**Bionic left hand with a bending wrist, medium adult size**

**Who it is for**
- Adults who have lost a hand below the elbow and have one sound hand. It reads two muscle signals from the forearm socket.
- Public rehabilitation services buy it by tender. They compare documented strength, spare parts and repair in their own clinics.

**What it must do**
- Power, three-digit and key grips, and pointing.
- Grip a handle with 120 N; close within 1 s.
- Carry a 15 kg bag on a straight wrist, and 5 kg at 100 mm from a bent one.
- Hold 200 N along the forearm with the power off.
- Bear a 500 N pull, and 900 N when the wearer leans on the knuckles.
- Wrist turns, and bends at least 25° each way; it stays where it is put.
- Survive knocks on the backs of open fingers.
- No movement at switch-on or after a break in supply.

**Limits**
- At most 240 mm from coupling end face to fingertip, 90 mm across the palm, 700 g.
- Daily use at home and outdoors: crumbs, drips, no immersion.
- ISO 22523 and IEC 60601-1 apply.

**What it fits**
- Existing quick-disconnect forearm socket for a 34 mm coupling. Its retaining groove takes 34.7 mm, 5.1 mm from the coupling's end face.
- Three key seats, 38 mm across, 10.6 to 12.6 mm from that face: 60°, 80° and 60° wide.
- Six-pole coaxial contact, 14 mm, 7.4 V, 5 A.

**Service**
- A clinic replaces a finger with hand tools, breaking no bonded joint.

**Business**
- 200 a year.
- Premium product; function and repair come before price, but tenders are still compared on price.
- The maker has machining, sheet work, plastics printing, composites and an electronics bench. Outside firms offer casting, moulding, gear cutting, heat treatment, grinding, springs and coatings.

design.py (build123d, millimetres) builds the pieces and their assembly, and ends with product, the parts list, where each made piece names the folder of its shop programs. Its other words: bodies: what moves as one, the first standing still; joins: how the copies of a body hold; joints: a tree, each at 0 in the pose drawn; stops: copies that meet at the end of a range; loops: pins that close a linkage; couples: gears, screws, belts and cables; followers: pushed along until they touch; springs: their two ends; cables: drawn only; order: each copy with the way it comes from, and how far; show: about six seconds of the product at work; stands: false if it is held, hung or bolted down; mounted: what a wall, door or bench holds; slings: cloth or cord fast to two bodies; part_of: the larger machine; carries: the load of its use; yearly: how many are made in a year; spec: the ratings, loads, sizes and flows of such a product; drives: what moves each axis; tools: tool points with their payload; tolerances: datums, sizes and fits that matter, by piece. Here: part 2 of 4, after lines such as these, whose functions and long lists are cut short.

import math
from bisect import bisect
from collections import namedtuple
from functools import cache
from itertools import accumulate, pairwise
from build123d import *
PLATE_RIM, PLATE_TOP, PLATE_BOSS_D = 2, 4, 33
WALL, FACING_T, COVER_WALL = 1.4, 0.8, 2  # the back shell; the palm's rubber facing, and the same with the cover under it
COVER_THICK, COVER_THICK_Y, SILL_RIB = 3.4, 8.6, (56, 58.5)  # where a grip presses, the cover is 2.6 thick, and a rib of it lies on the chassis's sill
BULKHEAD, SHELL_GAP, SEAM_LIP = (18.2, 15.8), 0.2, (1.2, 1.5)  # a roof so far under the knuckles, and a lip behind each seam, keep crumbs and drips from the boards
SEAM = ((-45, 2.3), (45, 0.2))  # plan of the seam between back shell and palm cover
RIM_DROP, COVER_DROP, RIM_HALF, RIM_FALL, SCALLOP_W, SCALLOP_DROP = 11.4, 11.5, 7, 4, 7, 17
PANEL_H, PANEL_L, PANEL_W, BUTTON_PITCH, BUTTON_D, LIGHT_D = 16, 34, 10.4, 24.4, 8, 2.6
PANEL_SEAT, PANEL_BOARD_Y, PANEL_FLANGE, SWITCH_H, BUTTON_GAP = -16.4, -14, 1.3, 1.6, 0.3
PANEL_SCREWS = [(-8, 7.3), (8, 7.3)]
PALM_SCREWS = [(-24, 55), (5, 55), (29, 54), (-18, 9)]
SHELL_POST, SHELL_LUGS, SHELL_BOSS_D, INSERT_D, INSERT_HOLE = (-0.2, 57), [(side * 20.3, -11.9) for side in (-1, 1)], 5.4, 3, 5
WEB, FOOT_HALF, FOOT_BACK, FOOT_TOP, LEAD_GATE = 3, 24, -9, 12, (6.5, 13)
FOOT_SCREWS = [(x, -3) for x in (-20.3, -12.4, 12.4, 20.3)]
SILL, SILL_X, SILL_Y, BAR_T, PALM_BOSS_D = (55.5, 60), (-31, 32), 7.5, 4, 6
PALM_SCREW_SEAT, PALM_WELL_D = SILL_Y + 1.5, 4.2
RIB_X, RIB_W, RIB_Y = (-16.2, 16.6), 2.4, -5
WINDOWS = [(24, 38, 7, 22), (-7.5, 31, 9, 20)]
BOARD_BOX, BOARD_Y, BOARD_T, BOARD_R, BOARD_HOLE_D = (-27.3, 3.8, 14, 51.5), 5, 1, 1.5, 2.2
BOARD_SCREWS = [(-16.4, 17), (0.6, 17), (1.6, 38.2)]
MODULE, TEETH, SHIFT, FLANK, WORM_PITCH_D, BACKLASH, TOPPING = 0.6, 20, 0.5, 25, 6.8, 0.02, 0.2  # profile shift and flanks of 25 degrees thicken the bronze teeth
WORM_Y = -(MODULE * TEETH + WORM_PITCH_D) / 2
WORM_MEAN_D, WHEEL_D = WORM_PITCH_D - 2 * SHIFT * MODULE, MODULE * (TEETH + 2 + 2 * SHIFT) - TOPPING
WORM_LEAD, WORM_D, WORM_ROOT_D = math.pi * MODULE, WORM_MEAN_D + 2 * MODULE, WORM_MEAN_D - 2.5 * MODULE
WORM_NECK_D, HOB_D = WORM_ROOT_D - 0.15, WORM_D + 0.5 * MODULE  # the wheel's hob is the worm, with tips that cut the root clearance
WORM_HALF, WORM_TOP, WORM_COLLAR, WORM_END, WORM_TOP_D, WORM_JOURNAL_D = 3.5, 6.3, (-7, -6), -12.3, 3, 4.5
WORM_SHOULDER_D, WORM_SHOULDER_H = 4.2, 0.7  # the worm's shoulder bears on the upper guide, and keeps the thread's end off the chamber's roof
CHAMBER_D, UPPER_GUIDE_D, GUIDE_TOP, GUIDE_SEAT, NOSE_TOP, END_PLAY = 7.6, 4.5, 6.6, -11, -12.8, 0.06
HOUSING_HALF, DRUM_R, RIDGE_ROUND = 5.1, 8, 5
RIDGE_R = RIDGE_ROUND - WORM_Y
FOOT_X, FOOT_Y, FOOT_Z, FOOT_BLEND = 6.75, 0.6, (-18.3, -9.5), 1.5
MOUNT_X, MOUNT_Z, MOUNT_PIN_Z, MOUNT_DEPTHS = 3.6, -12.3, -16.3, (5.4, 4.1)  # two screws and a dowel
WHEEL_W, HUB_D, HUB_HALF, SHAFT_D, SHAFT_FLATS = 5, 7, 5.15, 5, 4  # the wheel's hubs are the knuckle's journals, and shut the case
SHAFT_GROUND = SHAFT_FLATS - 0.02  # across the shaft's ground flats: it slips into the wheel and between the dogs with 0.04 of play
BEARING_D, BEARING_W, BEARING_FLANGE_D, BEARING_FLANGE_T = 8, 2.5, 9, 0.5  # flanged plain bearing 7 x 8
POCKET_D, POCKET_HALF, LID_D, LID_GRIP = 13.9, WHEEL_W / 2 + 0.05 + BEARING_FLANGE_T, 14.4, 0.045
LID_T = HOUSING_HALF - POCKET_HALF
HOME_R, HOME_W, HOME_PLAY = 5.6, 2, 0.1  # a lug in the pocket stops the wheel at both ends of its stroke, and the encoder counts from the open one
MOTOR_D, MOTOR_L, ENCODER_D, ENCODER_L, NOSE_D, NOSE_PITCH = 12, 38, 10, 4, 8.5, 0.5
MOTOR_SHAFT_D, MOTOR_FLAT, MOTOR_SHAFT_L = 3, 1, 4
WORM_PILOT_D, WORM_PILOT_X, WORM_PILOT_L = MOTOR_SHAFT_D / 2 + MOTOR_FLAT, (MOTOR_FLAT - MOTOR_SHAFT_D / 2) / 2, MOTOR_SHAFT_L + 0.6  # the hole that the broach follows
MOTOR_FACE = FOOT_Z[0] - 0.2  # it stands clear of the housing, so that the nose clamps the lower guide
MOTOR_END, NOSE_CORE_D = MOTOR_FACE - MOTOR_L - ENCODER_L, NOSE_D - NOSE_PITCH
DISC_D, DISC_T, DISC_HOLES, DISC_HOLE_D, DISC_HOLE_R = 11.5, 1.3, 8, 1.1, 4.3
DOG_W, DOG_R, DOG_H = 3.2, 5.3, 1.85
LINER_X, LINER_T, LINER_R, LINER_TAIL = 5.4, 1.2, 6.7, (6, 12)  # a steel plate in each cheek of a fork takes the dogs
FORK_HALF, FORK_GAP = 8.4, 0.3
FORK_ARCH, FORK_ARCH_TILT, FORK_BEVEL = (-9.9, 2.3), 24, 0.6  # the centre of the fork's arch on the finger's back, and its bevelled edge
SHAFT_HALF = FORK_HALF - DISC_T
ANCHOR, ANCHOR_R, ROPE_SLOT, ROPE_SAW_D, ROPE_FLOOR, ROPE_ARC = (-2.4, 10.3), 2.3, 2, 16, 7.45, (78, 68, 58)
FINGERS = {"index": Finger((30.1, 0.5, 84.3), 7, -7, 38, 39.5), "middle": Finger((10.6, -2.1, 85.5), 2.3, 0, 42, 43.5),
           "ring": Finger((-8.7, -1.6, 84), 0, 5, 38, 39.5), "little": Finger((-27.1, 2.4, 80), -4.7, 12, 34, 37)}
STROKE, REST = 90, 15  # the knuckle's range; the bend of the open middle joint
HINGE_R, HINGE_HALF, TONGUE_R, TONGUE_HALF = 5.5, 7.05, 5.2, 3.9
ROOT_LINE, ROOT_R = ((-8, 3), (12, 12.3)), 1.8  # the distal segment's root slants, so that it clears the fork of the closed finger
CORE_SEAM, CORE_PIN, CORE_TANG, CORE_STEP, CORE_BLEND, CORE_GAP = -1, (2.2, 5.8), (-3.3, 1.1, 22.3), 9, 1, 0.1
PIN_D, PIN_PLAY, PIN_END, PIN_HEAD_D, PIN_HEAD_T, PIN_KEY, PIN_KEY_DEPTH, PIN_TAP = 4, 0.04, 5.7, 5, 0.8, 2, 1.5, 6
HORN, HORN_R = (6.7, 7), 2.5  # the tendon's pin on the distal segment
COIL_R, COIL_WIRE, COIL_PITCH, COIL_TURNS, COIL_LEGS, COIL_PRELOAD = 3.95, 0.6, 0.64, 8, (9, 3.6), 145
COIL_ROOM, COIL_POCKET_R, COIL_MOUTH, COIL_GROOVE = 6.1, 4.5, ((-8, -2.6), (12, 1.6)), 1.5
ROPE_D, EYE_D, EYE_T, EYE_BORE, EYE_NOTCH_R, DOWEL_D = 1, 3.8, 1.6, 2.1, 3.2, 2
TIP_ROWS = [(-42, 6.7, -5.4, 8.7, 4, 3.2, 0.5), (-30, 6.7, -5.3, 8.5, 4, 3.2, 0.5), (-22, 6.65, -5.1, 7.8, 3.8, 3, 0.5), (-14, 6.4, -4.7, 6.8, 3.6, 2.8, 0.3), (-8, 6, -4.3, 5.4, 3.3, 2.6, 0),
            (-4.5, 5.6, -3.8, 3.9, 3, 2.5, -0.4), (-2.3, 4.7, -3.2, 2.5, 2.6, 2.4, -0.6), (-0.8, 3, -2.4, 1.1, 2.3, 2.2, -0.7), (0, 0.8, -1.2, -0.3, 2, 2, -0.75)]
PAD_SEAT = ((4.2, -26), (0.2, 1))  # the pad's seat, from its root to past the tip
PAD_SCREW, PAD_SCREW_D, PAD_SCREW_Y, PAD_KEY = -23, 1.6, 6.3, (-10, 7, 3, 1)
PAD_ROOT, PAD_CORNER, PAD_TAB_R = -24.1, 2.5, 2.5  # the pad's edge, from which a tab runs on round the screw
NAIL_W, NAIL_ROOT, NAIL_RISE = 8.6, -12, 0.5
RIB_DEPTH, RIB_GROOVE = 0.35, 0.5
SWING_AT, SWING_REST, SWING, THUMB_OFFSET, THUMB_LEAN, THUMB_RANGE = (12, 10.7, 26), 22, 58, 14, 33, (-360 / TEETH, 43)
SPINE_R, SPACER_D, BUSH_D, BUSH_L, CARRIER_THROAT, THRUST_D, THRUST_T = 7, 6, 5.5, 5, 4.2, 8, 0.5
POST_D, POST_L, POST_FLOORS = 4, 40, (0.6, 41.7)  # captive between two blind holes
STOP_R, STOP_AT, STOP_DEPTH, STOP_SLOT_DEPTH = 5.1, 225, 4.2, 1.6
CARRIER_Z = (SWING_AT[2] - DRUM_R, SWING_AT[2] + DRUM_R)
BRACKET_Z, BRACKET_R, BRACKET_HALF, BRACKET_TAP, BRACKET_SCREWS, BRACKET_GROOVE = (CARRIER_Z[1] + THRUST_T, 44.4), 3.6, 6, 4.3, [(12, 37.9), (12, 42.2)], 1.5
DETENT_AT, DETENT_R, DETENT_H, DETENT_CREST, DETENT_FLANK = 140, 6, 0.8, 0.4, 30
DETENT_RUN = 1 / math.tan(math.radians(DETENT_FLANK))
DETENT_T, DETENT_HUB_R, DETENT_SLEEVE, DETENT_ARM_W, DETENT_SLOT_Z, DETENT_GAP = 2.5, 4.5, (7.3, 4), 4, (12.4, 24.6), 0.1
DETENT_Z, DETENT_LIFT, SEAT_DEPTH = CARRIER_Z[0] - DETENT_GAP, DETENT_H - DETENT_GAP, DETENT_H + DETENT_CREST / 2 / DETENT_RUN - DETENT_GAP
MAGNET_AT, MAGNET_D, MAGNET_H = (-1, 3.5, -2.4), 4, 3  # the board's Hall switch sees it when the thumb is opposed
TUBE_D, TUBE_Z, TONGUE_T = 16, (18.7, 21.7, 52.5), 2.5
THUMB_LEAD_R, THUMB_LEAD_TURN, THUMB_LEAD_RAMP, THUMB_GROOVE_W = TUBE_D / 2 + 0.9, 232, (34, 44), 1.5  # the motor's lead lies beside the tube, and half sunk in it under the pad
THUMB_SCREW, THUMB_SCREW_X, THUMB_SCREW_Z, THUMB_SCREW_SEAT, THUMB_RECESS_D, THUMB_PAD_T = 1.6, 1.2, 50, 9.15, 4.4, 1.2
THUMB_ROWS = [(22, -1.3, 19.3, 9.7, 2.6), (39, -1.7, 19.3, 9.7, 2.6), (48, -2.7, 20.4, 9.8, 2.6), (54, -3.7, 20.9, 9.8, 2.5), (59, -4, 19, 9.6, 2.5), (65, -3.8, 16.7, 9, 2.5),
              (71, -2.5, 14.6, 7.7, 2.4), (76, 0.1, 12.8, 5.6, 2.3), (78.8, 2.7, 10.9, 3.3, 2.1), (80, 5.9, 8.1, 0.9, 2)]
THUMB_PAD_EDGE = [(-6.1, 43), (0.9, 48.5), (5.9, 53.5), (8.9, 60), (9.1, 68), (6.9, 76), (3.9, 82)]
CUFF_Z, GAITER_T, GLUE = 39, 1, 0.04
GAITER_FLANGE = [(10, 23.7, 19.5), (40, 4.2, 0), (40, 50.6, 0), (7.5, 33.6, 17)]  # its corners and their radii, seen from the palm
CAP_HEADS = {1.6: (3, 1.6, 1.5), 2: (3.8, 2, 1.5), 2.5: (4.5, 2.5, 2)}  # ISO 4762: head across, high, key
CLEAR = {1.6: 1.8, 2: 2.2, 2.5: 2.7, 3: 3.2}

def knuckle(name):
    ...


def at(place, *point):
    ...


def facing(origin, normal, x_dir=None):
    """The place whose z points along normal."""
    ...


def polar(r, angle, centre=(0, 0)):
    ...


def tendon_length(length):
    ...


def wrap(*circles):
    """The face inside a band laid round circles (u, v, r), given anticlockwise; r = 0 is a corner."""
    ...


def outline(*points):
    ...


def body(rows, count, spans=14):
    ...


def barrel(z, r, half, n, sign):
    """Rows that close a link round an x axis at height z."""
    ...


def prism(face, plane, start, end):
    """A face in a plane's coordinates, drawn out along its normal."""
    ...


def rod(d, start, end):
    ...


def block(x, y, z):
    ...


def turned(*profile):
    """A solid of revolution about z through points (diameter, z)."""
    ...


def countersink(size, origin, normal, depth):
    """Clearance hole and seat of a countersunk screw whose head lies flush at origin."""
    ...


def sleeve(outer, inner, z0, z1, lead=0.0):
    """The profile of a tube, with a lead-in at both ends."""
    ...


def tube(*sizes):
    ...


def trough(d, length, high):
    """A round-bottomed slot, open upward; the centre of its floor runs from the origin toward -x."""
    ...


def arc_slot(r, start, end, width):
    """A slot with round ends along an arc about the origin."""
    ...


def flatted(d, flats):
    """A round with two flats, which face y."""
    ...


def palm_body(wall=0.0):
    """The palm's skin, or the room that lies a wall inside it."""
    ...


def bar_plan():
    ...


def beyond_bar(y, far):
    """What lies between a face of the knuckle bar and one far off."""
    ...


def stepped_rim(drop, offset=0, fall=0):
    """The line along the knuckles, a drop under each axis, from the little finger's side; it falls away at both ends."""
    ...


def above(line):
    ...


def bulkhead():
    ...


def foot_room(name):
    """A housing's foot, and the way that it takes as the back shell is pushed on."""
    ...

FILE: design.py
def make_chassis():
    plate = [(-FOOT_HALF, PLATE_TOP), (FOOT_HALF, PLATE_TOP), (FOOT_HALF + 2.5, FOOT_TOP + 8), (SILL_X[1], SILL[0] - 4), (SILL_X[1], SILL[1]), (SILL_X[0], SILL[1]), (SILL_X[0], SILL[0] - 4),
             (-FOOT_HALF - 3, FOOT_TOP + 8)]
    with BuildPart() as part:
        with BuildSketch(Plane.XZ):
            Polygon(*plate, align=None)
        extrude(amount=-SILL_Y)
        # the palm side is relieved down to the web, but for the sill and the bosses
        with BuildSketch(Plane.XZ.offset(-WEB)):
            Rectangle(80, SILL[0], align=(Align.CENTER, Align.MIN))
            with Locations(*PALM_SCREWS, SHELL_POST):
                Circle(PALM_BOSS_D / 2, mode=Mode.SUBTRACT)
            with Locations(PALM_SCREWS[:3]):
                Rectangle(PALM_BOSS_D, PALM_BOSS_D, align=(Align.CENTER, Align.MIN), mode=Mode.SUBTRACT)
        extrude(amount=-SILL_Y, mode=Mode.SUBTRACT)
        with BuildSketch(Plane.XZ.offset(-WEB)):
            with Locations(BOARD_SCREWS):
                Circle(2.1)
        extrude(amount=WEB - BOARD_Y)
        add(block((-FOOT_HALF, FOOT_HALF), (FOOT_BACK, 0), (PLATE_TOP, FOOT_TOP)))
        add([block((x - RIB_W / 2, x + RIB_W / 2), (RIB_Y, 0), (FOOT_TOP, SILL[0])) for x in RIB_X])
        add(prism(bar_plan(), Plane.XY, SILL[1], 90) - above(stepped_rim(9.8)))
        with BuildSketch(Plane.XZ):
            with Locations((0, 0)):
                RectangleRounded(2 * LEAD_GATE[0], 2 * LEAD_GATE[1], 2.5)
            for x, z, wide, high in WINDOWS:
                with Locations((x, z)):
                    RectangleRounded(wide, high, 2.5)
            with Locations((SWING_AT[0], sum(DETENT_SLOT_Z) / 2)):
                SlotOverall(DETENT_SLOT_Z[1] - DETENT_SLOT_Z[0], DETENT_ARM_W + 0.1, rotation=90)
        extrude(amount=12, both=True, mode=Mode.SUBTRACT)
        add([rod(3, (x, y, PLATE_TOP), (x, y, FOOT_TOP)) for x, y in FOOT_SCREWS], mode=Mode.SUBTRACT)
        add([rod(2, (x, -1, z), (x, SILL_Y, z)) for x, z in PALM_SCREWS[:3] + BOARD_SCREWS], mode=Mode.SUBTRACT)
        add([rod(2, (x, 1, z), (x, SILL_Y, z)) for x, z in PALM_SCREWS[3:]], mode=Mode.SUBTRACT)
        add(countersink(2, (SHELL_POST[0], SILL_Y, SHELL_POST[1]), (0, 1, 0), SILL_Y), mode=Mode.SUBTRACT)
        add([rod(CLEAR[2], (x, 0, z), (x, WEB, z)) for x, z in BRACKET_SCREWS], mode=Mode.SUBTRACT)
        for name in FINGERS:
            add([knuckle(name) * rod(d, (x, 0, z), (x, 8, z)) for x, z, d in mount_holes(CLEAR[2], DOWEL_D + 0.05)], mode=Mode.SUBTRACT)
    return part.part


def mount_holes(screw, pin):
    return [(-MOUNT_X, MOUNT_Z, screw), (MOUNT_X, MOUNT_Z, screw), (0, MOUNT_PIN_Z, pin)]


def palm_side(shift):
    (x0, y0), (x1, y1) = SEAM
    return prism(outline((x0, y0 + shift), (x1, y1 + shift), (x1, 40), (x0, 40)), Plane.XY, -5, 100)


def panel_outline(grow, y0, y1):
    r, reach = PANEL_W / 2 + grow, (PANEL_L - PANEL_W) / 2
    return prism(wrap((-reach, PANEL_H, r), (reach, PANEL_H, r)), Plane.XZ, -y1, -y0)


def insert_places():
    """One in the post behind the sill, and one in each lug on the base plate."""
    return [facing((SHELL_POST[0], 0, SHELL_POST[1]), (0, 1, 0)), *(facing((x, y, PLATE_RIM), (0, 0, -1)) for x, y in SHELL_LUGS)]


def make_back_shell():
    inside = palm_body(WALL / 2)
    with BuildPart() as bosses:
        add([place * rod(SHELL_BOSS_D, (0, 0, 0), (0, 0, -length)) for place, length in zip(insert_places(), (25, 6.2, 6.2))])
        add([rod(4.8, (x, -25, z), (x, PANEL_BOARD_Y, z)) for x, z in PANEL_SCREWS])
        add(panel_outline(PANEL_FLANGE + 0.6, -25, PANEL_SEAT))
        add(bulkhead() - palm_side(0) - [beyond_bar(FOOT_Y - SHELL_GAP, 30), *map(foot_room, FINGERS)])
        add(inside, mode=Mode.INTERSECT)
    with BuildPart() as part:
        add(palm_body())
        add(palm_body(WALL), mode=Mode.SUBTRACT)
        add([palm_side(0), above(stepped_rim(RIM_DROP, -RIDGE_R, RIM_FALL))], mode=Mode.SUBTRACT)
        add(bosses.part)
        for name in FINGERS:
            # each housing's ridge lies in a scallop of the rim
            x, _, z = at(knuckle(name), 0, -RIDGE_R, -SCALLOP_DROP)
            with BuildSketch(Plane.XZ.offset(8)):
                with Locations((x, z)):
                    RectangleRounded(SCALLOP_W, 14, 2.8, align=(Align.CENTER, Align.MIN))
            extrude(amount=15, mode=Mode.SUBTRACT)
            add(knuckle(name) * Pos(0, WORM_Y, 0) * turned((0, MOTOR_FACE - MOTOR_L - 0.5), (MOTOR_D + 0.3, MOTOR_FACE - MOTOR_L - 0.5), (MOTOR_D + 0.3, MOTOR_FACE + 0.3), (2 * RIDGE_ROUND + 0.8, MOTOR_FACE + 1.5),
                                                           (2 * RIDGE_ROUND + 0.8, 0), (0, 0)), mode=Mode.SUBTRACT)
        add([panel_outline(0.1, -25, PANEL_SEAT), panel_outline(PANEL_FLANGE + 0.2, PANEL_SEAT, PANEL_BOARD_Y + 0.5)], mode=Mode.SUBTRACT)
        add([place * rod(INSERT_D, (0, 0, 0), (0, 0, -INSERT_HOLE)) for place in insert_places()], mode=Mode.SUBTRACT)
        add([rod(1.6, (x, PANEL_BOARD_Y - 4.5, z), (x, PANEL_BOARD_Y, z)) for x, z in PANEL_SCREWS], mode=Mode.SUBTRACT)
    return part.part


def palm_layer(outer, inner):
    """What lies between two depths under the palm's skin, from the seam to the knuckles, with the thumb's opening."""
    with BuildPart() as part:
        add(palm_body(outer))
        add(palm_body(inner), mode=Mode.SUBTRACT)
        add(palm_side(0.1), mode=Mode.INTERSECT)
        add(block((-50, 50), (-50, 50), (PLATE_RIM, 100)), mode=Mode.INTERSECT)
        add([above(stepped_rim(COVER_DROP, 0, RIM_FALL)), gaiter_body(0)], mode=Mode.SUBTRACT)
    return part.part


def screw_wells():
    return [rod(PALM_WELL_D, (x, PALM_SCREW_SEAT, z), (x, 25, z)) for x, z in PALM_SCREWS]


def make_palm_cover():
    (lip, lap), foot = SEAM_LIP, FOOT_X + SHELL_GAP
    with BuildPart() as lining:
        # the thick wall and the lips end at the roof, and leave room for the gaiter's flange
        add(block((-50, 50), (COVER_THICK_Y, 30), (0, 100)) - palm_body(COVER_THICK))
        add(palm_side(-lap) - palm_side(lap) - palm_body(WALL + SHELL_GAP + lip))
        add(above(stepped_rim(BULKHEAD[0] + SHELL_GAP)) - palm_side(0.1), mode=Mode.SUBTRACT)
        add([above(stepped_rim(sum(BULKHEAD) / 2)), block((-50, 50), (-30, 30), (0, PLATE_TOP + SHELL_GAP))], mode=Mode.SUBTRACT)
        add(prism(offset(wrap(*GAITER_FLANGE), SHELL_GAP, mode=Mode.PRIVATE).face(), Plane.XZ, -30, 30), mode=Mode.SUBTRACT)
        add([rod(PALM_WELL_D + 2.2, (x, SILL_Y, z), (x, 25, z)) for x, z in PALM_SCREWS])
        add(block((-50, 50), (SILL_Y, 30), SILL_RIB))
        add((bulkhead() & palm_side(0.1)) - beyond_bar(FOOT_Y + BAR_T + SHELL_GAP, -30))
        add([knuckle(name) * block((-foot, foot), (WORM_Y, FOOT_Y + SHELL_GAP), (FOOT_Z[0] - 1, 0)) for name in ("little", "index")], mode=Mode.SUBTRACT)
        add(palm_body(WALL + SHELL_GAP), mode=Mode.INTERSECT)
    with BuildPart() as part:
        add(palm_layer(FACING_T + GLUE, COVER_WALL))
        add(lining.part)
        add([*screw_wells(), *(rod(2.4, (x, SILL_Y, z), (x, 25, z)) for x, z in PALM_SCREWS)], mode=Mode.SUBTRACT)
        # room for the head of the little finger's outer screw
        add(knuckle("little") * Pos(-MOUNT_X, FOOT_Y + BAR_T, MOUNT_Z) * rod(CAP_HEADS[2][0] + 0.4, (0, 0, 0), (0, CAP_HEADS[2][1] + 0.2, 0)), mode=Mode.SUBTRACT)
    return part.part


def make_palm_facing():
    """The rubber skin that a power grip presses on."""
    with BuildPart() as part:
        add(palm_layer(0, FACING_T))
        add(screw_wells(), mode=Mode.SUBTRACT)
    return part.part


def button_places():
    return [(side * BUTTON_PITCH / 2, PANEL_H) for side in (-1, 1)]


def button_pad_face():
    """The pad's outside: flush with the shell, with two raised buttons."""
    with BuildPart() as buttons:
        add([rod(BUTTON_D, (x, -25, z), (x, PANEL_SEAT - 0.5, z)) for x, z in button_places()])
        add(Pos(0, -0.5, 0) * palm_body(), mode=Mode.INTERSECT)
    with BuildPart() as part:
        add(panel_outline(0, -25, PANEL_SEAT))
        add(palm_body(), mode=Mode.INTERSECT)
        add(buttons.part)
        add(panel_outline(PANEL_FLANGE, PANEL_SEAT, PANEL_BOARD_Y))
    return part.part


def button_pad_hollow():
    with BuildPart() as part:
        add(panel_outline(-0.6, PANEL_SEAT - 0.5, PANEL_BOARD_Y))
        add([rod(3, (x, -25, z), (x, PANEL_BOARD_Y - SWITCH_H - BUTTON_GAP, z)) for x, z in button_places()], mode=Mode.SUBTRACT)
        add(rod(LIGHT_D - 0.3, (0, -21, PANEL_H), (0, PANEL_SEAT, PANEL_H)))
    return part.part


def make_button_pad():
    with BuildPart() as part:
        add(button_pad_face())
        add(button_pad_hollow(), mode=Mode.SUBTRACT)
    return part.part


# ================================================================ drive module
def ridge_envelope(gap):
    """The half-round ridge over the worm, carried on round the knuckle axis."""
    with BuildPart() as part:
        with BuildSketch(Plane.YZ):
            add(wrap((0, 0, RIDGE_R + gap), (0, -30, RIDGE_R + gap)))
        extrude(amount=HOUSING_HALF + gap, both=True)
        fillet([e for f in part.faces().filter_by(Axis.X) for e in f.edges()], RIDGE_ROUND + gap)
    return part.part


def housing_side(gap):
    """The drum round the wheel and the tendon's anchor, seen along the axis."""
    return wrap((0, 0, DRUM_R + gap), (*ANCHOR, ANCHOR_R + gap), (-15, ANCHOR[1] + ANCHOR_R + gap, 0), (-15, -DRUM_R - gap, 0))


def rope_saw_path():
    """The path of the saw's centre; its rim passes under the tendon's eye, and round the drum as far as the rope lies on it."""
    arc = [polar(ROPE_FLOOR + ROPE_SAW_D / 2, a) for a in ROPE_ARC]
    return [(ANCHOR[0], ANCHOR[1] - EYE_D / 2 - 0.25 + ROPE_SAW_D / 2), *arc, polar(14, ROPE_ARC[-1] - 90, arc[-1])]


def wheel_pocket():
    """Seen along the axis; the round lug stands on the palm side, and is blended into the wall with its own radius."""
    r, wall = HOME_W / 2, POCKET_D / 2
    turn = math.degrees(math.acos(((wall - r) ** 2 + HOME_R ** 2 - 4 * r * r) / (2 * (wall - r) * HOME_R)))
    x, y = polar(wall - r, turn)
    with BuildSketch() as sketch:
        with BuildLine():
            ThreePointArc(polar(wall, turn), (-wall, 0), polar(wall, -turn))
            lug = ThreePointArc(((x + HOME_R) / 2, y / 2), (HOME_R - r, 0), ((x + HOME_R) / 2, -y / 2))
            RadiusArc(lug @ 0, polar(wall, turn), -r)
            RadiusArc(lug @ 1, polar(wall, -turn), r)
        make_face()
    return sketch.sketch.face()


def make_housing():
    blend = HOUSING_HALF + FOOT_BLEND
    with BuildPart() as part:
        extrude(Plane.YZ * housing_side(0), FOOT_X, both=True)
        add(block((-FOOT_X, FOOT_X), (-15, FOOT_Y), (FOOT_Z[0], 0)))
        add(ridge_envelope(0), mode=Mode.INTERSECT)
        with BuildSketch(Plane.XZ.offset(-FOOT_Y)):
            with Locations((0, FOOT_Z[0])):
                Rectangle(2 * FOOT_X, FOOT_Z[1] - FOOT_Z[0], align=(Align.CENTER, Align.MIN))
                Rectangle(2 * blend, FOOT_Z[1] - FOOT_Z[0] + FOOT_BLEND, align=(Align.CENTER, Align.MIN))
            with Locations([(side * blend, FOOT_Z[1] + FOOT_BLEND) for side in (-1, 1)]):
                Circle(FOOT_BLEND, mode=Mode.SUBTRACT)
        extrude(amount=FOOT_Y - WORM_Y - 0.3)
        # wheel pocket, bearing seat and lid seat, all from one side
        extrude(Plane.YZ * wheel_pocket(), POCKET_HALF, both=True, mode=Mode.SUBTRACT)
        add(Rot(0, 90, 0) * turned((0, -7), (BEARING_D, -7), (BEARING_D, -POCKET_HALF - 0.25), (BEARING_D + 0.5, -POCKET_HALF), (0, -POCKET_HALF)), mode=Mode.SUBTRACT)
        add(rod(LID_D, (POCKET_HALF, 0, 0), (7, 0, 0)), mode=Mode.SUBTRACT)
        # worm chamber, from the motor's end
        top = WORM_HALF + END_PLAY
        add(Pos(0, WORM_Y, 0) * turned((0, -20), (NOSE_D, -20), (NOSE_D, NOSE_TOP + 1), (NOSE_CORE_D, NOSE_TOP + 1), (NOSE_CORE_D, GUIDE_SEAT), (CHAMBER_D, GUIDE_SEAT), (CHAMBER_D, top),
                                       (UPPER_GUIDE_D, top), (UPPER_GUIDE_D, GUIDE_TOP), (UPPER_GUIDE_D - 0.2, GUIDE_TOP), (UPPER_GUIDE_D - 0.2, GUIDE_TOP + 0.5), (0, GUIDE_TOP + 0.5)), mode=Mode.SUBTRACT)
        for ends in pairwise(rope_saw_path()):
            add(prism(wrap(*[(*p, ROPE_SAW_D / 2) for p in ends]), Plane.YZ, -ROPE_SLOT / 2, ROPE_SLOT / 2), mode=Mode.SUBTRACT)
        add(rod(DOWEL_D, (-7, *ANCHOR), (7, *ANCHOR)), mode=Mode.SUBTRACT)
        add([rod(d, (x, FOOT_Y, z), (x, FOOT_Y - MOUNT_DEPTHS[x == 0], z)) for x, z, d in mount_holes(2, DOWEL_D)], mode=Mode.SUBTRACT)
    return part.part


def lid_profile():
    return [(BEARING_D, 0), (LID_D + LID_GRIP, 0), (LID_D + LID_GRIP, 0.25 - LID_T), (LID_D - 0.2, -LID_T), (BEARING_D + 0.5, -LID_T), (BEARING_D, 0.25 - LID_T)]


def make_housing_lid():
    """For service it is pushed out by the wheel's far hub, once the worm is drawn."""
    with BuildPart() as part:
        add(turned(*lid_profile()))
    return part.part


def worm_profile():
    thread_end = WORM_HALF - WORM_SHOULDER_H
    return [(0, WORM_TOP), (WORM_TOP_D - 0.44, WORM_TOP), (WORM_TOP_D - 0.04, WORM_TOP - 0.2), (WORM_TOP_D - 0.04, WORM_HALF), (WORM_SHOULDER_D, WORM_HALF), (WORM_SHOULDER_D, thread_end),
            (WORM_D, thread_end), (WORM_D, -WORM_HALF), (WORM_NECK_D, -WORM_HALF), (WORM_NECK_D, WORM_COLLAR[1]),
            (WORM_D, WORM_COLLAR[1]), (WORM_D, WORM_COLLAR[0]), (WORM_JOURNAL_D - 0.04, WORM_COLLAR[0]), (WORM_JOURNAL_D - 0.04, WORM_END + 0.2), (WORM_JOURNAL_D - 0.44, WORM_END), (0, WORM_END)]


def groove_half(d):
    """Half the width of the worm's groove at a diameter."""
    return WORM_LEAD / 4 + BACKLASH / 2 + (d - WORM_MEAN_D) / 2 * math.tan(math.radians(FLANK))


def motor_shaft_section(play):
    r = MOTOR_SHAFT_D / 2 + play
    return (Face(Wire.make_circle(r)) & Pos(MOTOR_FLAT + play - r - 0.5, 0) * Face.make_rect(2 * r + 1, 2 * r + 1)).face()


def make_worm():
    """Single start, right hand; at z = 0 its groove faces +y."""
    outer = WORM_D + 0.3
    groove = outline(*[(0, d / 2, side * groove_half(d)) for d, side in ((WORM_ROOT_D, -1), (outer, -1), (outer, 1), (WORM_ROOT_D, 1))])
    turn = Solid.sweep(groove, Rot(0, 0, 90) * Edge.make_helix(WORM_LEAD, WORM_LEAD, WORM_PITCH_D / 2), is_frenet=True)
    with BuildPart() as part:
        add(turned(*worm_profile()))
        for k in range(-3, 3):
            add(Pos(0, 0, k * WORM_LEAD) * turn, mode=Mode.SUBTRACT)
        add(prism(motor_shaft_section(0.02), Plane.XY, WORM_END, WORM_END + MOTOR_SHAFT_L), mode=Mode.SUBTRACT)
        add(Pos(WORM_PILOT_X, 0, WORM_END) * turned((0, 0), (WORM_PILOT_D, 0), (WORM_PILOT_D, WORM_PILOT_L), (0, WORM_PILOT_L + 0.3 * WORM_PILOT_D)), mode=Mode.SUBTRACT)
    return part.part


def hob_reach(r, z, side):
    """How far round the hob's thread cuts from the middle of a gap, in degrees, at a radius and a height of the wheel."""
    pitch_r, reached = MODULE * TEETH / 2, []
    least = math.hypot(WORM_Y + r, z)
    for k in range(61):
        hob_r = least + (HOB_D / 2 - least) * (k / 60) ** 2
        flank = side * (WORM_LEAD / 2 + BACKLASH - groove_half(2 * hob_r)) + WORM_LEAD * math.asin(z / hob_r) / (2 * math.pi)
        deep = -WORM_Y - math.sqrt(hob_r ** 2 - z * z)
        beside = math.sqrt(max(r * r - deep * deep, 0))
        reached += [side * (math.atan2(along, deep) + (flank - along) / pitch_r) for along in (-beside, beside)]
    return side * math.degrees(max(reached))


def throat_r(z):
    """The root of the wheel's teeth, which curves round the worm."""
    return -WORM_Y - math.sqrt(HOB_D ** 2 / 4 - z * z)


def tooth_gap():
    """The gap that faces +x, lofted through its sections across the wheel."""
    sections = []
    for z in [(WHEEL_W / 2 + 0.05) * k / 4 for k in range(-4, 5)]:
        root, over = throat_r(z) + 0.001, POCKET_D / 2
        left, right = ([Vector(*polar(r, hob_reach(r, z, side)), z) for k in range(7) for r in [root + (over - root) * (k / 6) ** 1.6]] for side in (1, -1))
        sections.append(Wire([Edge.make_spline(left, parameters=list(range(7))), Edge.make_line(left[-1], right[-1]), Edge.make_spline(right[::-1], parameters=list(range(7))), Edge.make_line(right[0], left[0])]))
    return Solid.make_loft(sections)


def home_arc():
    """The ends of the arc on which the wheel passes the lug, with play at its side and none at the ends of the stroke."""
    short = math.degrees(HOME_PLAY / HOME_R)
    return 180 + short, 180 + STROKE - short


def home_gap():
    """Where the wheel is cut away for the housing's lug: an arc as long as the stroke, and the teeth beside it."""
    start, end, root, beside = 180, 180 + STROKE, throat_r(0) - 0.05, 1.5 * 360 / TEETH
    with BuildSketch() as sketch:
        add(outline((0, 0), *(polar(WHEEL_D, a) for a in (start - beside, (start + end) / 2, end + beside))))
        Circle(root, mode=Mode.SUBTRACT)
        add(arc_slot(HOME_R, *home_arc(), HOME_W + 2 * HOME_PLAY))
    return sketch.sketch.face()


def wheel_profile():
    half = [(SHAFT_FLATS, HUB_HALF), (HUB_D - 0.43, HUB_HALF), (HUB_D - 0.03, HUB_HALF - 0.2), (HUB_D - 0.03, WHEEL_W / 2), (WHEEL_D, WHEEL_W / 2)]
    return half + [(d, -z) for d, z in half[::-1]]

def make_worm_wheel():
    """Throated: its flanks wrap round the worm and bear on a line across the face, and its rims buttress the teeth.
    A full grip gives 610 to 750 MPa on the flanks and 90 at the root, which yields from about 6 N m."""
    with BuildPart() as part:
        add(turned(*wheel_profile()))
        with PolarLocations(0, TEETH, 180 / TEETH):
            add(tooth_gap(), mode=Mode.SUBTRACT)
        extrude(home_gap(), WHEEL_W, both=True, mode=Mode.SUBTRACT)
        extrude(flatted(SHAFT_D + 0.02, SHAFT_FLATS + 0.02), HUB_HALF, both=True, mode=Mode.SUBTRACT)
    return part.part


def make_knuckle_bearing():
    """Origin under its flange."""
    outer, end = BEARING_D + 0.04, BEARING_W - BEARING_FLANGE_T
    return turned((HUB_D, -BEARING_FLANGE_T), (BEARING_FLANGE_D, -BEARING_FLANGE_T), (BEARING_FLANGE_D, 0), (outer, 0), (outer, end - 0.2), (outer - 0.3, end), (HUB_D, end))


def make_upper_guide():
    with BuildPart() as part:
        add(tube(UPPER_GUIDE_D + 0.02, WORM_TOP_D, WORM_HALF + END_PLAY, GUIDE_TOP, 0.15))
    return part.part


def lower_guide_profile():
    top, seat, flange = WORM_COLLAR[0] - END_PLAY, CHAMBER_D - 0.02, NOSE_CORE_D - 0.06
    return [(WORM_JOURNAL_D, NOSE_TOP), (flange, NOSE_TOP), (flange, GUIDE_SEAT), (seat, GUIDE_SEAT), (seat, top - 0.2), (seat - 0.4, top), (WORM_JOURNAL_D, top)]


def make_lower_guide():
    """It takes the worm's thrust in a grip, and slides out once the motor is unscrewed."""
    with BuildPart() as part:
        add(turned(*lower_guide_profile()))
    return part.part


def shaft_profile():
    return sleeve(SHAFT_D, 2, -SHAFT_HALF, SHAFT_HALF, 0.2)


def make_knuckle_shaft():
    with BuildPart() as part:
        add(turned(*shaft_profile()))
        extrude(Face.make_rect(SHAFT_D + 1, SHAFT_GROUND), SHAFT_HALF, both=True, mode=Mode.INTERSECT)
    return part.part


def make_drive_disc():
    """Its two dogs grip the shaft's flats and push the fork. Origin on its outer face."""
    with BuildPart() as part:
        with BuildSketch(Plane.XY.offset(-DISC_T)):
            Circle(DOG_R)
            Rectangle(DOG_W, DISC_D, mode=Mode.INTERSECT)
            Rectangle(DISC_D, SHAFT_FLATS + 0.02, mode=Mode.SUBTRACT)
        extrude(amount=-DOG_H)
        Cylinder(DISC_D / 2, DISC_T, align=(Align.CENTER, Align.CENTER, Align.MAX))
        add(countersink(2, (0, 0, 0), (0, 0, 1), DISC_T), mode=Mode.SUBTRACT)
        with PolarLocations(DISC_HOLE_R, DISC_HOLES):
            Hole(DISC_HOLE_D / 2)
    return part.part


def make_gearmotor():
    """Threaded nose, planetary head, motor and encoder."""
    z = MOTOR_FACE
    with BuildPart() as part:
        add(turned((MOTOR_SHAFT_D + 0.06, NOSE_TOP), (NOSE_D - 0.6, NOSE_TOP), (NOSE_D, NOSE_TOP - 0.3), (NOSE_D, z), (MOTOR_D - 0.6, z), (MOTOR_D, z - 0.3), (MOTOR_D, z - 15.7), (MOTOR_D - 0.6, z - 16), (MOTOR_D, z - 16.3),
                   (MOTOR_D, z - MOTOR_L), (ENCODER_D, z - MOTOR_L), (ENCODER_D, MOTOR_END), (0, MOTOR_END), (0, z - 4), (MOTOR_SHAFT_D + 0.06, z - 4)))
    return part.part


def make_gearmotor_shaft():
    with BuildPart() as part:
        add(rod(MOTOR_SHAFT_D, (0, 0, MOTOR_FACE - 3.95), (0, 0, NOSE_TOP + 0.2)))
        add(prism(motor_shaft_section(0), Plane.XY, NOSE_TOP, WORM_END + MOTOR_SHAFT_L - 0.4))
    return part.part


# ================================================================ fingers
def proximal_body(length):
    w = FORK_HALF
    rows = [(0, -w, w, -8.8, 8, 5, 6, 0), (4, -w, w, -10.8, 7.7, 4.6, 6, 0), (8, -8.15, 8.15, -12.6, 7.2, 3.6, 5.5, 0), (11, -7.7, 7.7, -13.2, 6.8, 3.2, 5, 0), (15, -7.1, 7.1, -12.3, 6.4, 3.1, 4.6, 0),
            (0.58 * length, -6.65, 6.65, -9.8, 6, 3.1, 4.6, 0), (0.8 * length, -6.85, 6.85, -6.9, 5.9, 3.4, 4.6, 0), (length, -HINGE_HALF, HINGE_HALF, -5.6, 5.6, 4, 4.4, 0)]
    return body(barrel(0, DRUM_R, w, 5.5, -1) + rows + barrel(length, HINGE_R, HINGE_HALF, 4, 1), 34)


def dog_window():
    """The room in a liner for the dogs: they push at one end of it, and reach the other when the finger is folded."""
    half, r = DOG_W / 2 + 0.03, DOG_R + 0.25
    with BuildSketch() as sketch:
        with PolarLocations(0, 2):
            add(outline((half, 0), (half, r + 1), (-r - 1, r + 1), (-r - 1, -half), (0, -half)))
        Circle(r, mode=Mode.INTERSECT)
        Circle(SHAFT_D / 2 + 0.4)
    return sketch.sketch.face()


def liner_outline(gap):
    """A ring round the dogs, and a tail that spreads their torque into the segment."""
    wide, reach = LINER_TAIL
    with BuildSketch() as sketch:
        Circle(LINER_R + gap)
        RectangleRounded(wide + 2 * gap, reach + gap, 1, align=(Align.CENTER, Align.MIN))
    return sketch.sketch.face()


def make_fork_liner():
    with BuildPart() as part:
        with BuildSketch():
            add(liner_outline(0))
            add(dog_window(), mode=Mode.SUBTRACT)
        extrude(amount=LINER_T)
    return part.part


def make_proximal(length):
    slot, leg = TONGUE_HALF + 0.2, -COIL_R - COIL_WIRE / 2
    with BuildPart() as fork:
        extrude(Plane.YZ * housing_side(FORK_GAP + 0.1), FORK_HALF, both=True)
        add(block((-FORK_HALF, FORK_HALF), (-16, 12), (-12, 7.4)))
        add(ridge_envelope(FORK_GAP), mode=Mode.INTERSECT)
    with BuildPart() as part:
        add(proximal_body(length))
        add(fork.part, mode=Mode.SUBTRACT)
        arch, r = Pos(0, *FORK_ARCH) * Rot(90 + FORK_ARCH_TILT, 0, 0), HOUSING_HALF + FORK_GAP - FORK_BEVEL
        add(Solid.make_loft([arch * Pos(0, 0, out - 2 * FORK_BEVEL) * wrap((0, 0, r + out), (0, -12, r + out)).outer_wire() for out in (0, 4)], True), mode=Mode.SUBTRACT)
        # the tendon's way, and the open channel on the palm side
        add(prism(outline((-8, 7), (3.6, 7), (3.6, length), (leg, length), (leg, length - 11)), Plane.YZ, -2.9, 2.9), mode=Mode.SUBTRACT)
        with BuildSketch(Plane.XZ.offset(-leg)):
            with Locations((0, length - 15.5)):
                RectangleRounded(2 * slot, 30, 1.5, align=(Align.CENTER, Align.MIN))
        extrude(amount=-14, mode=Mode.SUBTRACT)
        with BuildSketch(Plane.XZ):
            with Locations((0, length - 3.8)):
                RectangleRounded(2 * slot, 20, 1, align=(Align.CENTER, Align.MIN))
        extrude(amount=12, mode=Mode.SUBTRACT)
        add(rod(2 * TONGUE_R + 0.6, (-slot, 0, length), (slot, 0, length)), mode=Mode.SUBTRACT)
        extrude(Plane.YZ * liner_outline(0.05), LINER_X + LINER_T + 0.02, both=True, mode=Mode.SUBTRACT)
        add(rod(DISC_D + 0.22, (-10, 0, 0), (10, 0, 0)), mode=Mode.SUBTRACT)
        add([rod(PIN_D + 0.1, (-PIN_END - 0.05, 0, length), (10, 0, length)), rod(PIN_HEAD_D + 0.2, (HINGE_HALF - PIN_HEAD_T, 0, length), (10, 0, length))], mode=Mode.SUBTRACT)
        add(countersink(2, (-HINGE_HALF, 0, length), (-1, 0, 0), 3), mode=Mode.SUBTRACT)
    return part.part


@cache
def tip_body():
    """The skin of a distal segment; origin at the fingertip."""
    return body([(z, -half, half, *rest) for z, half, *rest in TIP_ROWS], 26)


def pad_room():
    (y0, z0), (y1, z1) = PAD_SEAT
    with BuildSketch(Plane.XZ) as plan:
        with Locations((0, PAD_ROOT)):
            RectangleRounded(2 * TIP_ROWS[0][1] + 0.2, -2 * PAD_ROOT, PAD_CORNER, align=(Align.CENTER, Align.MIN))
        with Locations((0, PAD_SCREW)):
            Circle(PAD_TAB_R)
    return prism(outline((y0, z0), (15, z0), (15, z1), (y1, z1)), Plane.YZ, -12, 12) & extrude(plan.sketch, -15, mode=Mode.PRIVATE)


def seat_y(z):
    (y0, z0), (y1, z1) = PAD_SEAT
    return y0 + (y1 - y0) * (z - z0) / (z1 - z0)


def pad_key(gap):
    z, length, width, depth = PAD_KEY
    return prism(wrap(*[(0, z + side * (length - width) / 2, width / 2 + gap) for side in (-1, 1)]), Plane.XZ, -seat_y(z) - 1.5, depth + gap - seat_y(z))


def under(line, lift=0.0):
    """What lies under a line across a finger's side."""
    (y0, z0), (y1, z1) = line
    return outline((y0, -10), (y1, -10), (y1, z1 + lift), (y0, z0 + lift))


def tongue_side():
    return (wrap((0, 0, TONGUE_R), (*HORN, HORN_R), (7.2, 10.9, 0), (0.3 - TONGUE_R, 7, 0)) & under(ROOT_LINE)).face()


def with_tang(side, gap):
    """The tang rises from a side's upper edge, and is blended into it."""
    back, palm, end = CORE_TANG
    with BuildSketch() as sketch:
        add(side)
        with Locations(((back + palm) / 2, 0)):
            RectangleRounded(palm - back + 2 * gap, end + gap, CORE_BLEND, align=(Align.CENTER, Align.MIN))
        fillet([v for v in sketch.vertices() if back - 1 < v.X < palm + 1 and 0 < v.Y < CORE_STEP], CORE_BLEND)
    return sketch.sketch.face()


def coil_pocket():
    """The spring's room in the tongue, open toward the proximal segment."""
    with BuildSketch() as sketch:
        Circle(COIL_POCKET_R)
        add(under(COIL_MOUTH))
    return sketch.sketch.face()


def eye_slot():
    return outline((1.5, -4), (12, -4), (12, 12), (5.5, 12))


def tongue_holes():
    return [((0, 0), PIN_D), (HORN, DOWEL_D), (CORE_PIN, DOWEL_D)]


def pad_screws():
    """The tang has a thread for each length of finger."""
    return [(0, length + PAD_SCREW) for length in sorted({f.distal for f in FINGERS.values()})]


def make_tip_core():
    """Origin on the middle joint. Through the pad's screw, this core and the tendon, a conductive pad is tied to the chassis and works a touchscreen."""
    with BuildPart() as part:
        extrude(Plane.YZ * with_tang(tongue_side(), 0), TONGUE_HALF, both=True)
        add(block((-TONGUE_HALF, CORE_SEAM), (-10, 10), (-10, CORE_STEP)), mode=Mode.SUBTRACT)
        add(block((-TONGUE_HALF, CORE_SEAM), (CORE_TANG[1] + CORE_BLEND, 10), (0, 12)), mode=Mode.SUBTRACT)
        extrude(Plane.YZ * coil_pocket(), COIL_ROOM / 2, both=True, mode=Mode.SUBTRACT)
        extrude(Plane.YZ * eye_slot(), ROPE_SLOT / 2, both=True, mode=Mode.SUBTRACT)
        add([rod(d, (-TONGUE_HALF, *spot), (TONGUE_HALF, *spot)) for spot, d in tongue_holes()], mode=Mode.SUBTRACT)
        with Locations([facing((x, CORE_TANG[1], z), (0, 1, 0)) for x, z in pad_screws()]):
            Hole(PAD_SCREW_D / 2, CORE_TANG[1] - CORE_TANG[0])
    return part.part


def leg_groove():
    """The ends of the groove in which the spring's short leg lies."""
    return [(COIL_GROOVE / 2 - COIL_R - COIL_WIRE / 2, z) for z in (0, COIL_LEGS[1])]


def make_core_cover():
    with BuildPart() as part:
        add(prism(tongue_side(), Plane.YZ, -TONGUE_HALF, CORE_SEAM))
        with BuildSketch(Plane.YZ):
            add(coil_pocket())
            add(wrap(*[(*end, COIL_GROOVE / 2) for end in leg_groove()]))
        extrude(amount=-COIL_ROOM / 2, mode=Mode.SUBTRACT)
        add([rod(d, (-TONGUE_HALF, *spot), (0, *spot)) for spot, d in tongue_holes()], mode=Mode.SUBTRACT)
    return part.part


def make_distal(length):
    """Origin on the middle joint."""
    tip = Pos(0, 0, length)
    with BuildPart() as nail:
        with BuildSketch(Plane.XZ.offset(1.5)):
            with Locations((0, NAIL_ROOT)):
                RectangleRounded(NAIL_W, -NAIL_ROOT - 1.2, 3.6, align=(Align.CENTER, Align.MIN))
        extrude(amount=6)
        add(Pos(0, -NAIL_RISE, 0) * tip_body(), mode=Mode.INTERSECT)
    with BuildPart() as part:
        add(tip * tip_body())
        add(tip * nail.part)
        add([tip * pad_room(), tip * pad_key(0.1)], mode=Mode.SUBTRACT)
        extrude(Plane.YZ * under(ROOT_LINE, CORE_GAP), 10, both=True, mode=Mode.SUBTRACT)
        with BuildSketch(Plane.XZ):
            with Locations((0, 4.5)):
                RectangleRounded(2 * TIP_ROWS[0][1] + 0.2, 2 * length, ROOT_R, align=(Align.CENTER, Align.MIN))
        extrude(amount=12, both=True, mode=Mode.INTERSECT)
        extrude(Plane.YZ * with_tang(under(ROOT_LINE, CORE_GAP), CORE_GAP), TONGUE_HALF + CORE_GAP, both=True, mode=Mode.SUBTRACT)
        add(rod(2 * EYE_NOTCH_R, (-ROPE_SLOT / 2, *HORN), (ROPE_SLOT / 2, *HORN)), mode=Mode.SUBTRACT)
        add(tip * rod(CLEAR[PAD_SCREW_D], (0, 0, PAD_SCREW), (0, PAD_SCREW_Y, PAD_SCREW)), mode=Mode.SUBTRACT)
    return part.part


def finger_pad_face():
    """The pad's outside, with its fingerprint of oval grooves."""
    with BuildPart() as grooves:
        with BuildSketch(Plane.XZ):
            for k in range(4, 0, -1):
                with Locations((0, -12.6 + 0.45 * k)):
                    Ellipse(0.6 + 1.1 * k + RIB_GROOVE, 2.4 + 1.6 * k + RIB_GROOVE)
                    Ellipse(0.6 + 1.1 * k, 2.4 + 1.6 * k, mode=Mode.SUBTRACT)
        extrude(amount=-12)
        add(Pos(0, -RIB_DEPTH, 0) * tip_body(), mode=Mode.SUBTRACT)
    with BuildPart() as part:
        add(tip_body())
        add(grooves.part, mode=Mode.SUBTRACT)
        add([rod(1.7, (0, 2, PAD_SCREW), (0, 10, PAD_SCREW)), rod(3.3, (0, PAD_SCREW_Y, PAD_SCREW), (0, 10, PAD_SCREW))], mode=Mode.SUBTRACT)
    return part.part


def make_finger_pad():
    with BuildPart() as part:
        add(finger_pad_face())
        add(pad_room(), mode=Mode.INTERSECT)
        add(pad_key(0))
    return part.part


PIN_L = HINGE_HALF - PIN_HEAD_T + PIN_END


def hinge_pin_profile():
    key, journal = PIN_HEAD_T - PIN_KEY_DEPTH - 0.3, PIN_D - PIN_PLAY
    return [(PIN_KEY, PIN_HEAD_T), (PIN_HEAD_D - 0.3, PIN_HEAD_T), (PIN_HEAD_D, PIN_HEAD_T - 0.15), (PIN_HEAD_D, 0), (journal, 0), (journal, 0.15 - PIN_L), (journal - 0.3, -PIN_L), (2, -PIN_L),
            (2, PIN_TAP - PIN_L), (1.6, PIN_TAP - PIN_L), (1.6, key), (PIN_KEY, key)]


def make_hinge_pin():
    """A tapped sleeve; a key in its head holds it while its screw is tightened."""
    with BuildPart() as part:
        add(turned(*hinge_pin_profile()))
        with BuildSketch(Plane.XY.offset(PIN_HEAD_T)):
            RegularPolygon(PIN_KEY / 2, 6, major_radius=False)
        extrude(amount=-PIN_KEY_DEPTH, mode=Mode.SUBTRACT)
    return part.part


COIL_SWEEP = 360 * COIL_TURNS + REST


def coil_path():
    """The wire's centre line about the x axis: a leg in the proximal segment, the coils, a leg in the distal one."""
    length = COIL_PITCH * COIL_SWEEP / 360
    coil = Plane((length / 2, 0, 0), (0, -1, 0), (-1, 0, 0)) * Edge.make_helix(COIL_PITCH, length, COIL_R)
    start, end = coil @ 0, coil @ 1
    return start - Vector(0, 0, COIL_LEGS[0]), coil, end + Vector(0, *polar(COIL_LEGS[1], 90 - REST))


def make_finger_spring():
    first, coil, last = coil_path()
    path = [Edge.make_line(first, coil @ 0), *(coil.trim(k / COIL_TURNS, (k + 1) / COIL_TURNS) for k in range(COIL_TURNS)), Edge.make_line(coil @ 1, last)]
    with BuildPart() as part:
        with BuildSketch(Plane(first)):
            Circle(COIL_WIRE / 2)
        sweep(path=Wire(path))
    return part.part


def make_tendon(length):
    """Wire rope with a swaged eye at each end."""
    span = tendon_length(length)
    with BuildPart() as part:
        add(rod(ROPE_D, (0, 0, 3), (0, 0, span - 3)))
        for z, sign in ((0, 1), (span, -1)):
            add([rod(EYE_D, (-EYE_T / 2, 0, z), (EYE_T / 2, 0, z)), rod(1.5, (0, 0, z + sign * 1.4), (0, 0, z + sign * 6.5))])
            add(rod(EYE_BORE, (-EYE_T, 0, z), (EYE_T, 0, z)), mode=Mode.SUBTRACT)
    return part.part


# ================================================================ thumb
def detent_seats():
    """The directions of the carrier's two grooves: lateral and opposed."""
    return [DETENT_AT - SWING_REST - turn for turn in (0, SWING)]


def make_thumb_carrier():
    """Origin on the swing axis, level with the flexion axis."""
    flexion = (THUMB_OFFSET, 0)
    with BuildPart() as part:
        plan = wrap((0, 0, SPINE_R), (CARRIER_THROAT + 1, -FORK_HALF, 0), (25, -FORK_HALF, 0), (25, FORK_HALF, 0), (CARRIER_THROAT + 1, FORK_HALF, 0))
        extrude(plan, DRUM_R, both=True)
        extrude(Plane.XZ * wrap((*flexion, DRUM_R), (-10, DRUM_R, 0), (-10, -DRUM_R, 0)), 10, both=True, mode=Mode.INTERSECT)
        with BuildSketch():
            with Locations((CARRIER_THROAT, 0)):
                RectangleRounded(30, 2 * (HOUSING_HALF + FORK_GAP), 2.1, align=(Align.MIN, Align.CENTER))
        extrude(amount=DRUM_R, both=True, mode=Mode.SUBTRACT)
        add([rod(DISC_D + 0.05, (THUMB_OFFSET, side * SHAFT_HALF, 0), (THUMB_OFFSET, side * 10, 0)) for side in (-1, 1)], mode=Mode.SUBTRACT)
        with BuildSketch(Plane.XZ):
            with Locations(flexion):
                RectangleRounded(DISC_D - 0.2, DOG_W + 0.04, 0.75, rotation=90 - THUMB_LEAN + THUMB_RANGE[0])
                Circle(SHAFT_D / 2 + 0.1)
        extrude(amount=10, both=True, mode=Mode.SUBTRACT)
        Hole(BUSH_D / 2)
        groove = prism(outline((0, SEAT_DEPTH), *((side * 2 * SEAT_DEPTH * DETENT_RUN, -SEAT_DEPTH) for side in (-1, 1))), Plane.YZ, -12, 12)
        for seat in detent_seats():
            add(Pos(0, 0, -DRUM_R) * Rot(0, 0, seat) * groove, mode=Mode.SUBTRACT)
        with Locations((*polar(STOP_R, STOP_AT), DRUM_R)):
            Hole(DOWEL_D / 2, STOP_DEPTH)
            Hole(DOWEL_D / 2 - 0.05, STOP_DEPTH + 0.5)
        add(Pos(*MAGNET_AT) * rod(MAGNET_D + 0.1, (0, 0, 0), (0, FORK_HALF, 0)), mode=Mode.SUBTRACT)
    return part.part


def make_detent_plate():
    """Its sleeve slides on the spacer, and its arm in a slot of the chassis keeps it from turning. Origin on the swing axis, in its upper face."""
    foot = DETENT_CREST / 2 + DETENT_H * DETENT_RUN
    with BuildSketch() as plan:
        add(wrap(*[(*polar(far, DETENT_AT + turn), r) for turn in (0, 180) for far, r in ((DETENT_R - 1.8, 1.8), (0, DETENT_HUB_R))]))
        with Locations((0, -SWING_AT[1])):
            RectangleRounded(DETENT_ARM_W, SWING_AT[1], 0.5, align=(Align.CENTER, Align.MIN))
    with BuildPart() as part:
        with BuildSketch(Plane.YZ.rotated((0, 0, DETENT_AT))):
            Polygon((-foot, 0), (foot, 0), (DETENT_CREST / 2, DETENT_H), (-DETENT_CREST / 2, DETENT_H), align=None)
        extrude(amount=DETENT_R, both=True)
        extrude(plan.sketch, DETENT_H, mode=Mode.INTERSECT)
        extrude(plan.sketch, -DETENT_T)
        add(rod(DETENT_SLEEVE[0], (0, 0, 0), (0, 0, -DETENT_T - DETENT_SLEEVE[1])))
        Hole(SPACER_D / 2 + 0.03)
    return part.part


def stop_slot():
    start = STOP_AT + SWING_REST
    return start, start + SWING


def make_thumb_bracket():
    """Origin on the swing axis, at the palm base's level."""
    back, (bottom, top) = WEB - SWING_AT[1], BRACKET_Z
    with BuildPart() as part:
        plan = wrap((0, 0, BRACKET_R), (-BRACKET_HALF, back / 2, 0), (-BRACKET_HALF, back, 0), (BRACKET_HALF, back, 0), (BRACKET_HALF, back / 2, 0))
        extrude(Plane.XY.offset(bottom) * plan, top - bottom, dir=(0, 0, 1))
        add(rod(POST_D, (0, 0, 0), (0, 0, POST_FLOORS[1])), mode=Mode.SUBTRACT)
        with BuildSketch(Plane.XY.offset(bottom)):
            add(arc_slot(STOP_R, *stop_slot(), DOWEL_D + 0.06))
        extrude(amount=STOP_SLOT_DEPTH, mode=Mode.SUBTRACT)
        # the thumb's lead is bedded in a groove over the swing axis
        with BuildSketch(Plane.XY.offset(top)):
            Rectangle(3 * BRACKET_HALF, BRACKET_GROOVE, rotation=SWING_REST)
        extrude(amount=-BRACKET_GROOVE, mode=Mode.SUBTRACT)
        add([rod(2, (x - SWING_AT[0], back, z), (x - SWING_AT[0], back + BRACKET_TAP, z)) for x, z in BRACKET_SCREWS], mode=Mode.SUBTRACT)
    return part.part


def make_thumb_spacer():
    with BuildPart() as part:
        add(tube(SPACER_D, POST_D + 0.05, PLATE_TOP, CARRIER_Z[0] - 0.05, 0.1))
    return part.part


def make_thumb_frame():
    """A tube round the motor, with a tongue that is screwed to the housing's foot. Origin on the motor's axis."""
    seat = WORM_Y - FOOT_Y
    with BuildPart() as part:
        add(tube(TUBE_D, MOTOR_D + 0.3, TUBE_Z[1] - 1, TUBE_Z[2], 0.4))
        extrude(Plane.XY.offset(TUBE_Z[0]) * wrap((0, 0, TUBE_D / 2 + 0.3), (seat - TONGUE_T, FOOT_X - 0.75, 0), (seat - TONGUE_T, 0.75 - FOOT_X, 0)), TUBE_Z[1] - TUBE_Z[0], dir=(0, 0, 1))
        add(block((seat - TONGUE_T, seat), (0.75 - FOOT_X, FOOT_X - 0.75), (-FOOT_Z[1], TUBE_Z[0])))
        add(rod(MOTOR_D + 0.3, (0, 0, 0), (0, 0, TUBE_Z[2])), mode=Mode.SUBTRACT)
        add(prism(wrap(*[(*polar(r, THUMB_LEAD_TURN), 1.05) for r in (THUMB_LEAD_R + 0.2, TUBE_D)]), Plane.XY, TUBE_Z[0], TUBE_Z[1]), mode=Mode.SUBTRACT)
        add(facing((*polar(TUBE_D / 2, THUMB_LEAD_TURN), THUMB_LEAD_RAMP[0] - 1), (-1, 0, 0), (0, 0, -1)) * trough(THUMB_GROOVE_W, TUBE_Z[2], 3), mode=Mode.SUBTRACT)
        add([countersink(2, (seat - TONGUE_T, y, -MOUNT_Z), (-1, 0, 0), TONGUE_T) for y in (-MOUNT_X, MOUNT_X)], mode=Mode.SUBTRACT)
        add(rod(DOWEL_D + 0.05, (seat - TONGUE_T, 0, -MOUNT_PIN_Z), (seat, 0, -MOUNT_PIN_Z)), mode=Mode.SUBTRACT)
        add(rod(THUMB_SCREW, (THUMB_SCREW_X, -TUBE_D, THUMB_SCREW_Z), (THUMB_SCREW_X, TUBE_D, THUMB_SCREW_Z)), mode=Mode.SUBTRACT)
    return part.part


@cache
def thumb_body(inset=0.0):
    rows = [(z - inset * max(0, z - 60) / 20, x0 + inset, x1 - inset, inset - half, half - inset, n, n, 0) for z, x0, x1, half, n in THUMB_ROWS[:-1]]
    z, x0, x1, half, n = THUMB_ROWS[-1]
    return body(rows + [(z - inset, x0, x1, -half, half, n, n, 0)], 26)


def thumb_pad_room():
    edge = Edge.make_spline([Vector(*p) for p in THUMB_PAD_EDGE])
    corners = [THUMB_PAD_EDGE[-1], (THUMB_PAD_EDGE[-1][0], 90), (-15, 90), (-15, THUMB_PAD_EDGE[0][1]), THUMB_PAD_EDGE[0]]
    return prism(Face(Wire([edge, *(Edge.make_line(a, b) for a, b in zip(corners, corners[1:]))])), Plane.XZ, -18, 18)


def make_thumb_shell():
    x = -WORM_Y
    with BuildPart() as part:
        add(thumb_body())
        add(thumb_pad_room(), mode=Mode.SUBTRACT)
        add(thumb_body(THUMB_PAD_T) - block((-20, 30), (-20, 20), (0, 40)))
        add(Pos(x, 0, 0) * turned((0, 0), (TUBE_D + 0.3, 0), (TUBE_D + 0.3, TUBE_Z[2] + 0.2), (MOTOR_D + 0.8, TUBE_Z[2] + 0.2), (MOTOR_D + 0.8, 57), (ENCODER_D + 1, 61), (0, 61)), mode=Mode.SUBTRACT)
        # room for the motor's lead to turn, and its way down
        lead_way = [(0, THUMB_LEAD_R, 3), (THUMB_LEAD_RAMP[0] + 2, THUMB_LEAD_R, 3), (THUMB_LEAD_RAMP[1], TUBE_D / 2, 3), (54, TUBE_D / 2, 3), (61, 7.5, 4.4), (67.5, 4, 2)]
        add(Solid.make_loft([Pos(0, 0, z) * wrap(*[(*polar(r, THUMB_LEAD_TURN, (x, 0)), 0.95) for r in (near, -far)]).outer_wire() for z, near, far in lead_way], True), mode=Mode.SUBTRACT)
        for side in (-1, 1):
            seat = (x + THUMB_SCREW_X, side * THUMB_SCREW_SEAT, THUMB_SCREW_Z)
            add([countersink(THUMB_SCREW, seat, (0, side, 0), 3), Pos(*seat) * rod(THUMB_RECESS_D, (0, 0, 0), (0, 2 * side, 0))], mode=Mode.SUBTRACT)
    return part.part


def thumb_pad_face():
    with BuildPart() as grooves:
        with BuildSketch(Plane.XZ):
            with Locations(Pos(1.9, 62) * Rot(0, 0, -22)):
                with GridLocations(1.9, 1, 9, 1):
                    Rectangle(RIB_GROOVE, 40)
        extrude(amount=12, both=True)
        add(Pos(-0.9, 0, 0.5) * thumb_pad_room(), mode=Mode.INTERSECT)
        add(thumb_body(RIB_DEPTH), mode=Mode.SUBTRACT)
    with BuildPart() as part:
        add(thumb_body())
        add(grooves.part, mode=Mode.SUBTRACT)
    return part.part


def make_thumb_pad():
    with BuildPart() as part:
        add(thumb_pad_face())
        add(thumb_pad_room(), mode=Mode.INTERSECT)
        add(thumb_body(THUMB_PAD_T), mode=Mode.SUBTRACT)
    return part.part


# The gaiter's pleats fan out round the swing axis. Each fold: its end at the palm's edge, its end on the palm side, its lowest and highest level.
# The last three make a deep lobe beside the palm, which pays out the 20 mm that the back and the web need when the thumb is opposed.
PLEATS = [((22.5, 1), (-12, 9.5), 4.6, 50), ((26.4, 4), (-6, 18), 5.8, 48), ((28, 4.4), (2, 25.4), 5.2, 47.5), ((29.3, 4.7), (5.5, 24.4), 6.6, 47.2), ((30.7, 4.9), (12.5, 29.8), 5.8, 48.4),
          ((32, 5.2), (16, 28.1), 7.6, 48), ((34.2, 5.9), (23, 31.6), 8.4, 49.2),
          ((35.7, 7.2), (25, 31.7), 10.5, 47.8), ((39, -2), (27, 32), 9.2, 53.6), ((41.7, -1.1), (29.2, 32.7), 10.8, 53.6)]
# Its sleeve follows the thumb. Each section: a point (across, along) on the thumb's inner side, one on its outer side, the half thickness, and how far the outer side leans toward the palm side.
SLEEVE = [(-3.4, 25.9, 18.4, -5, 12.2, 3.2), (-3.3, 27.2, 21.6, -1.4, 12, 5.2), (-3.2, 28.6, 20.9, 10, 11.6, 3.6), (-3, 30.5, 20.4, 22, 11.2, 0.6), (-2.75, 34, 20.25, 32, 10.7, 0),
          (-2.65, CUFF_Z, 20.25, CUFF_Z, 10.65, 0)]


def ring(centre, across, up, wide, high, n=2.5):
    """Points round an oval in space, from its top."""
    turns = [(math.cos(k * math.pi / 14), math.sin(k * math.pi / 14)) for k in range(28)]
    return [Vector(centre) + (Vector(up).normalized() * high * c + Vector(across).normalized() * wide * s) * (abs(c) ** n + abs(s) ** n) ** (-1 / n) for c, s in turns]
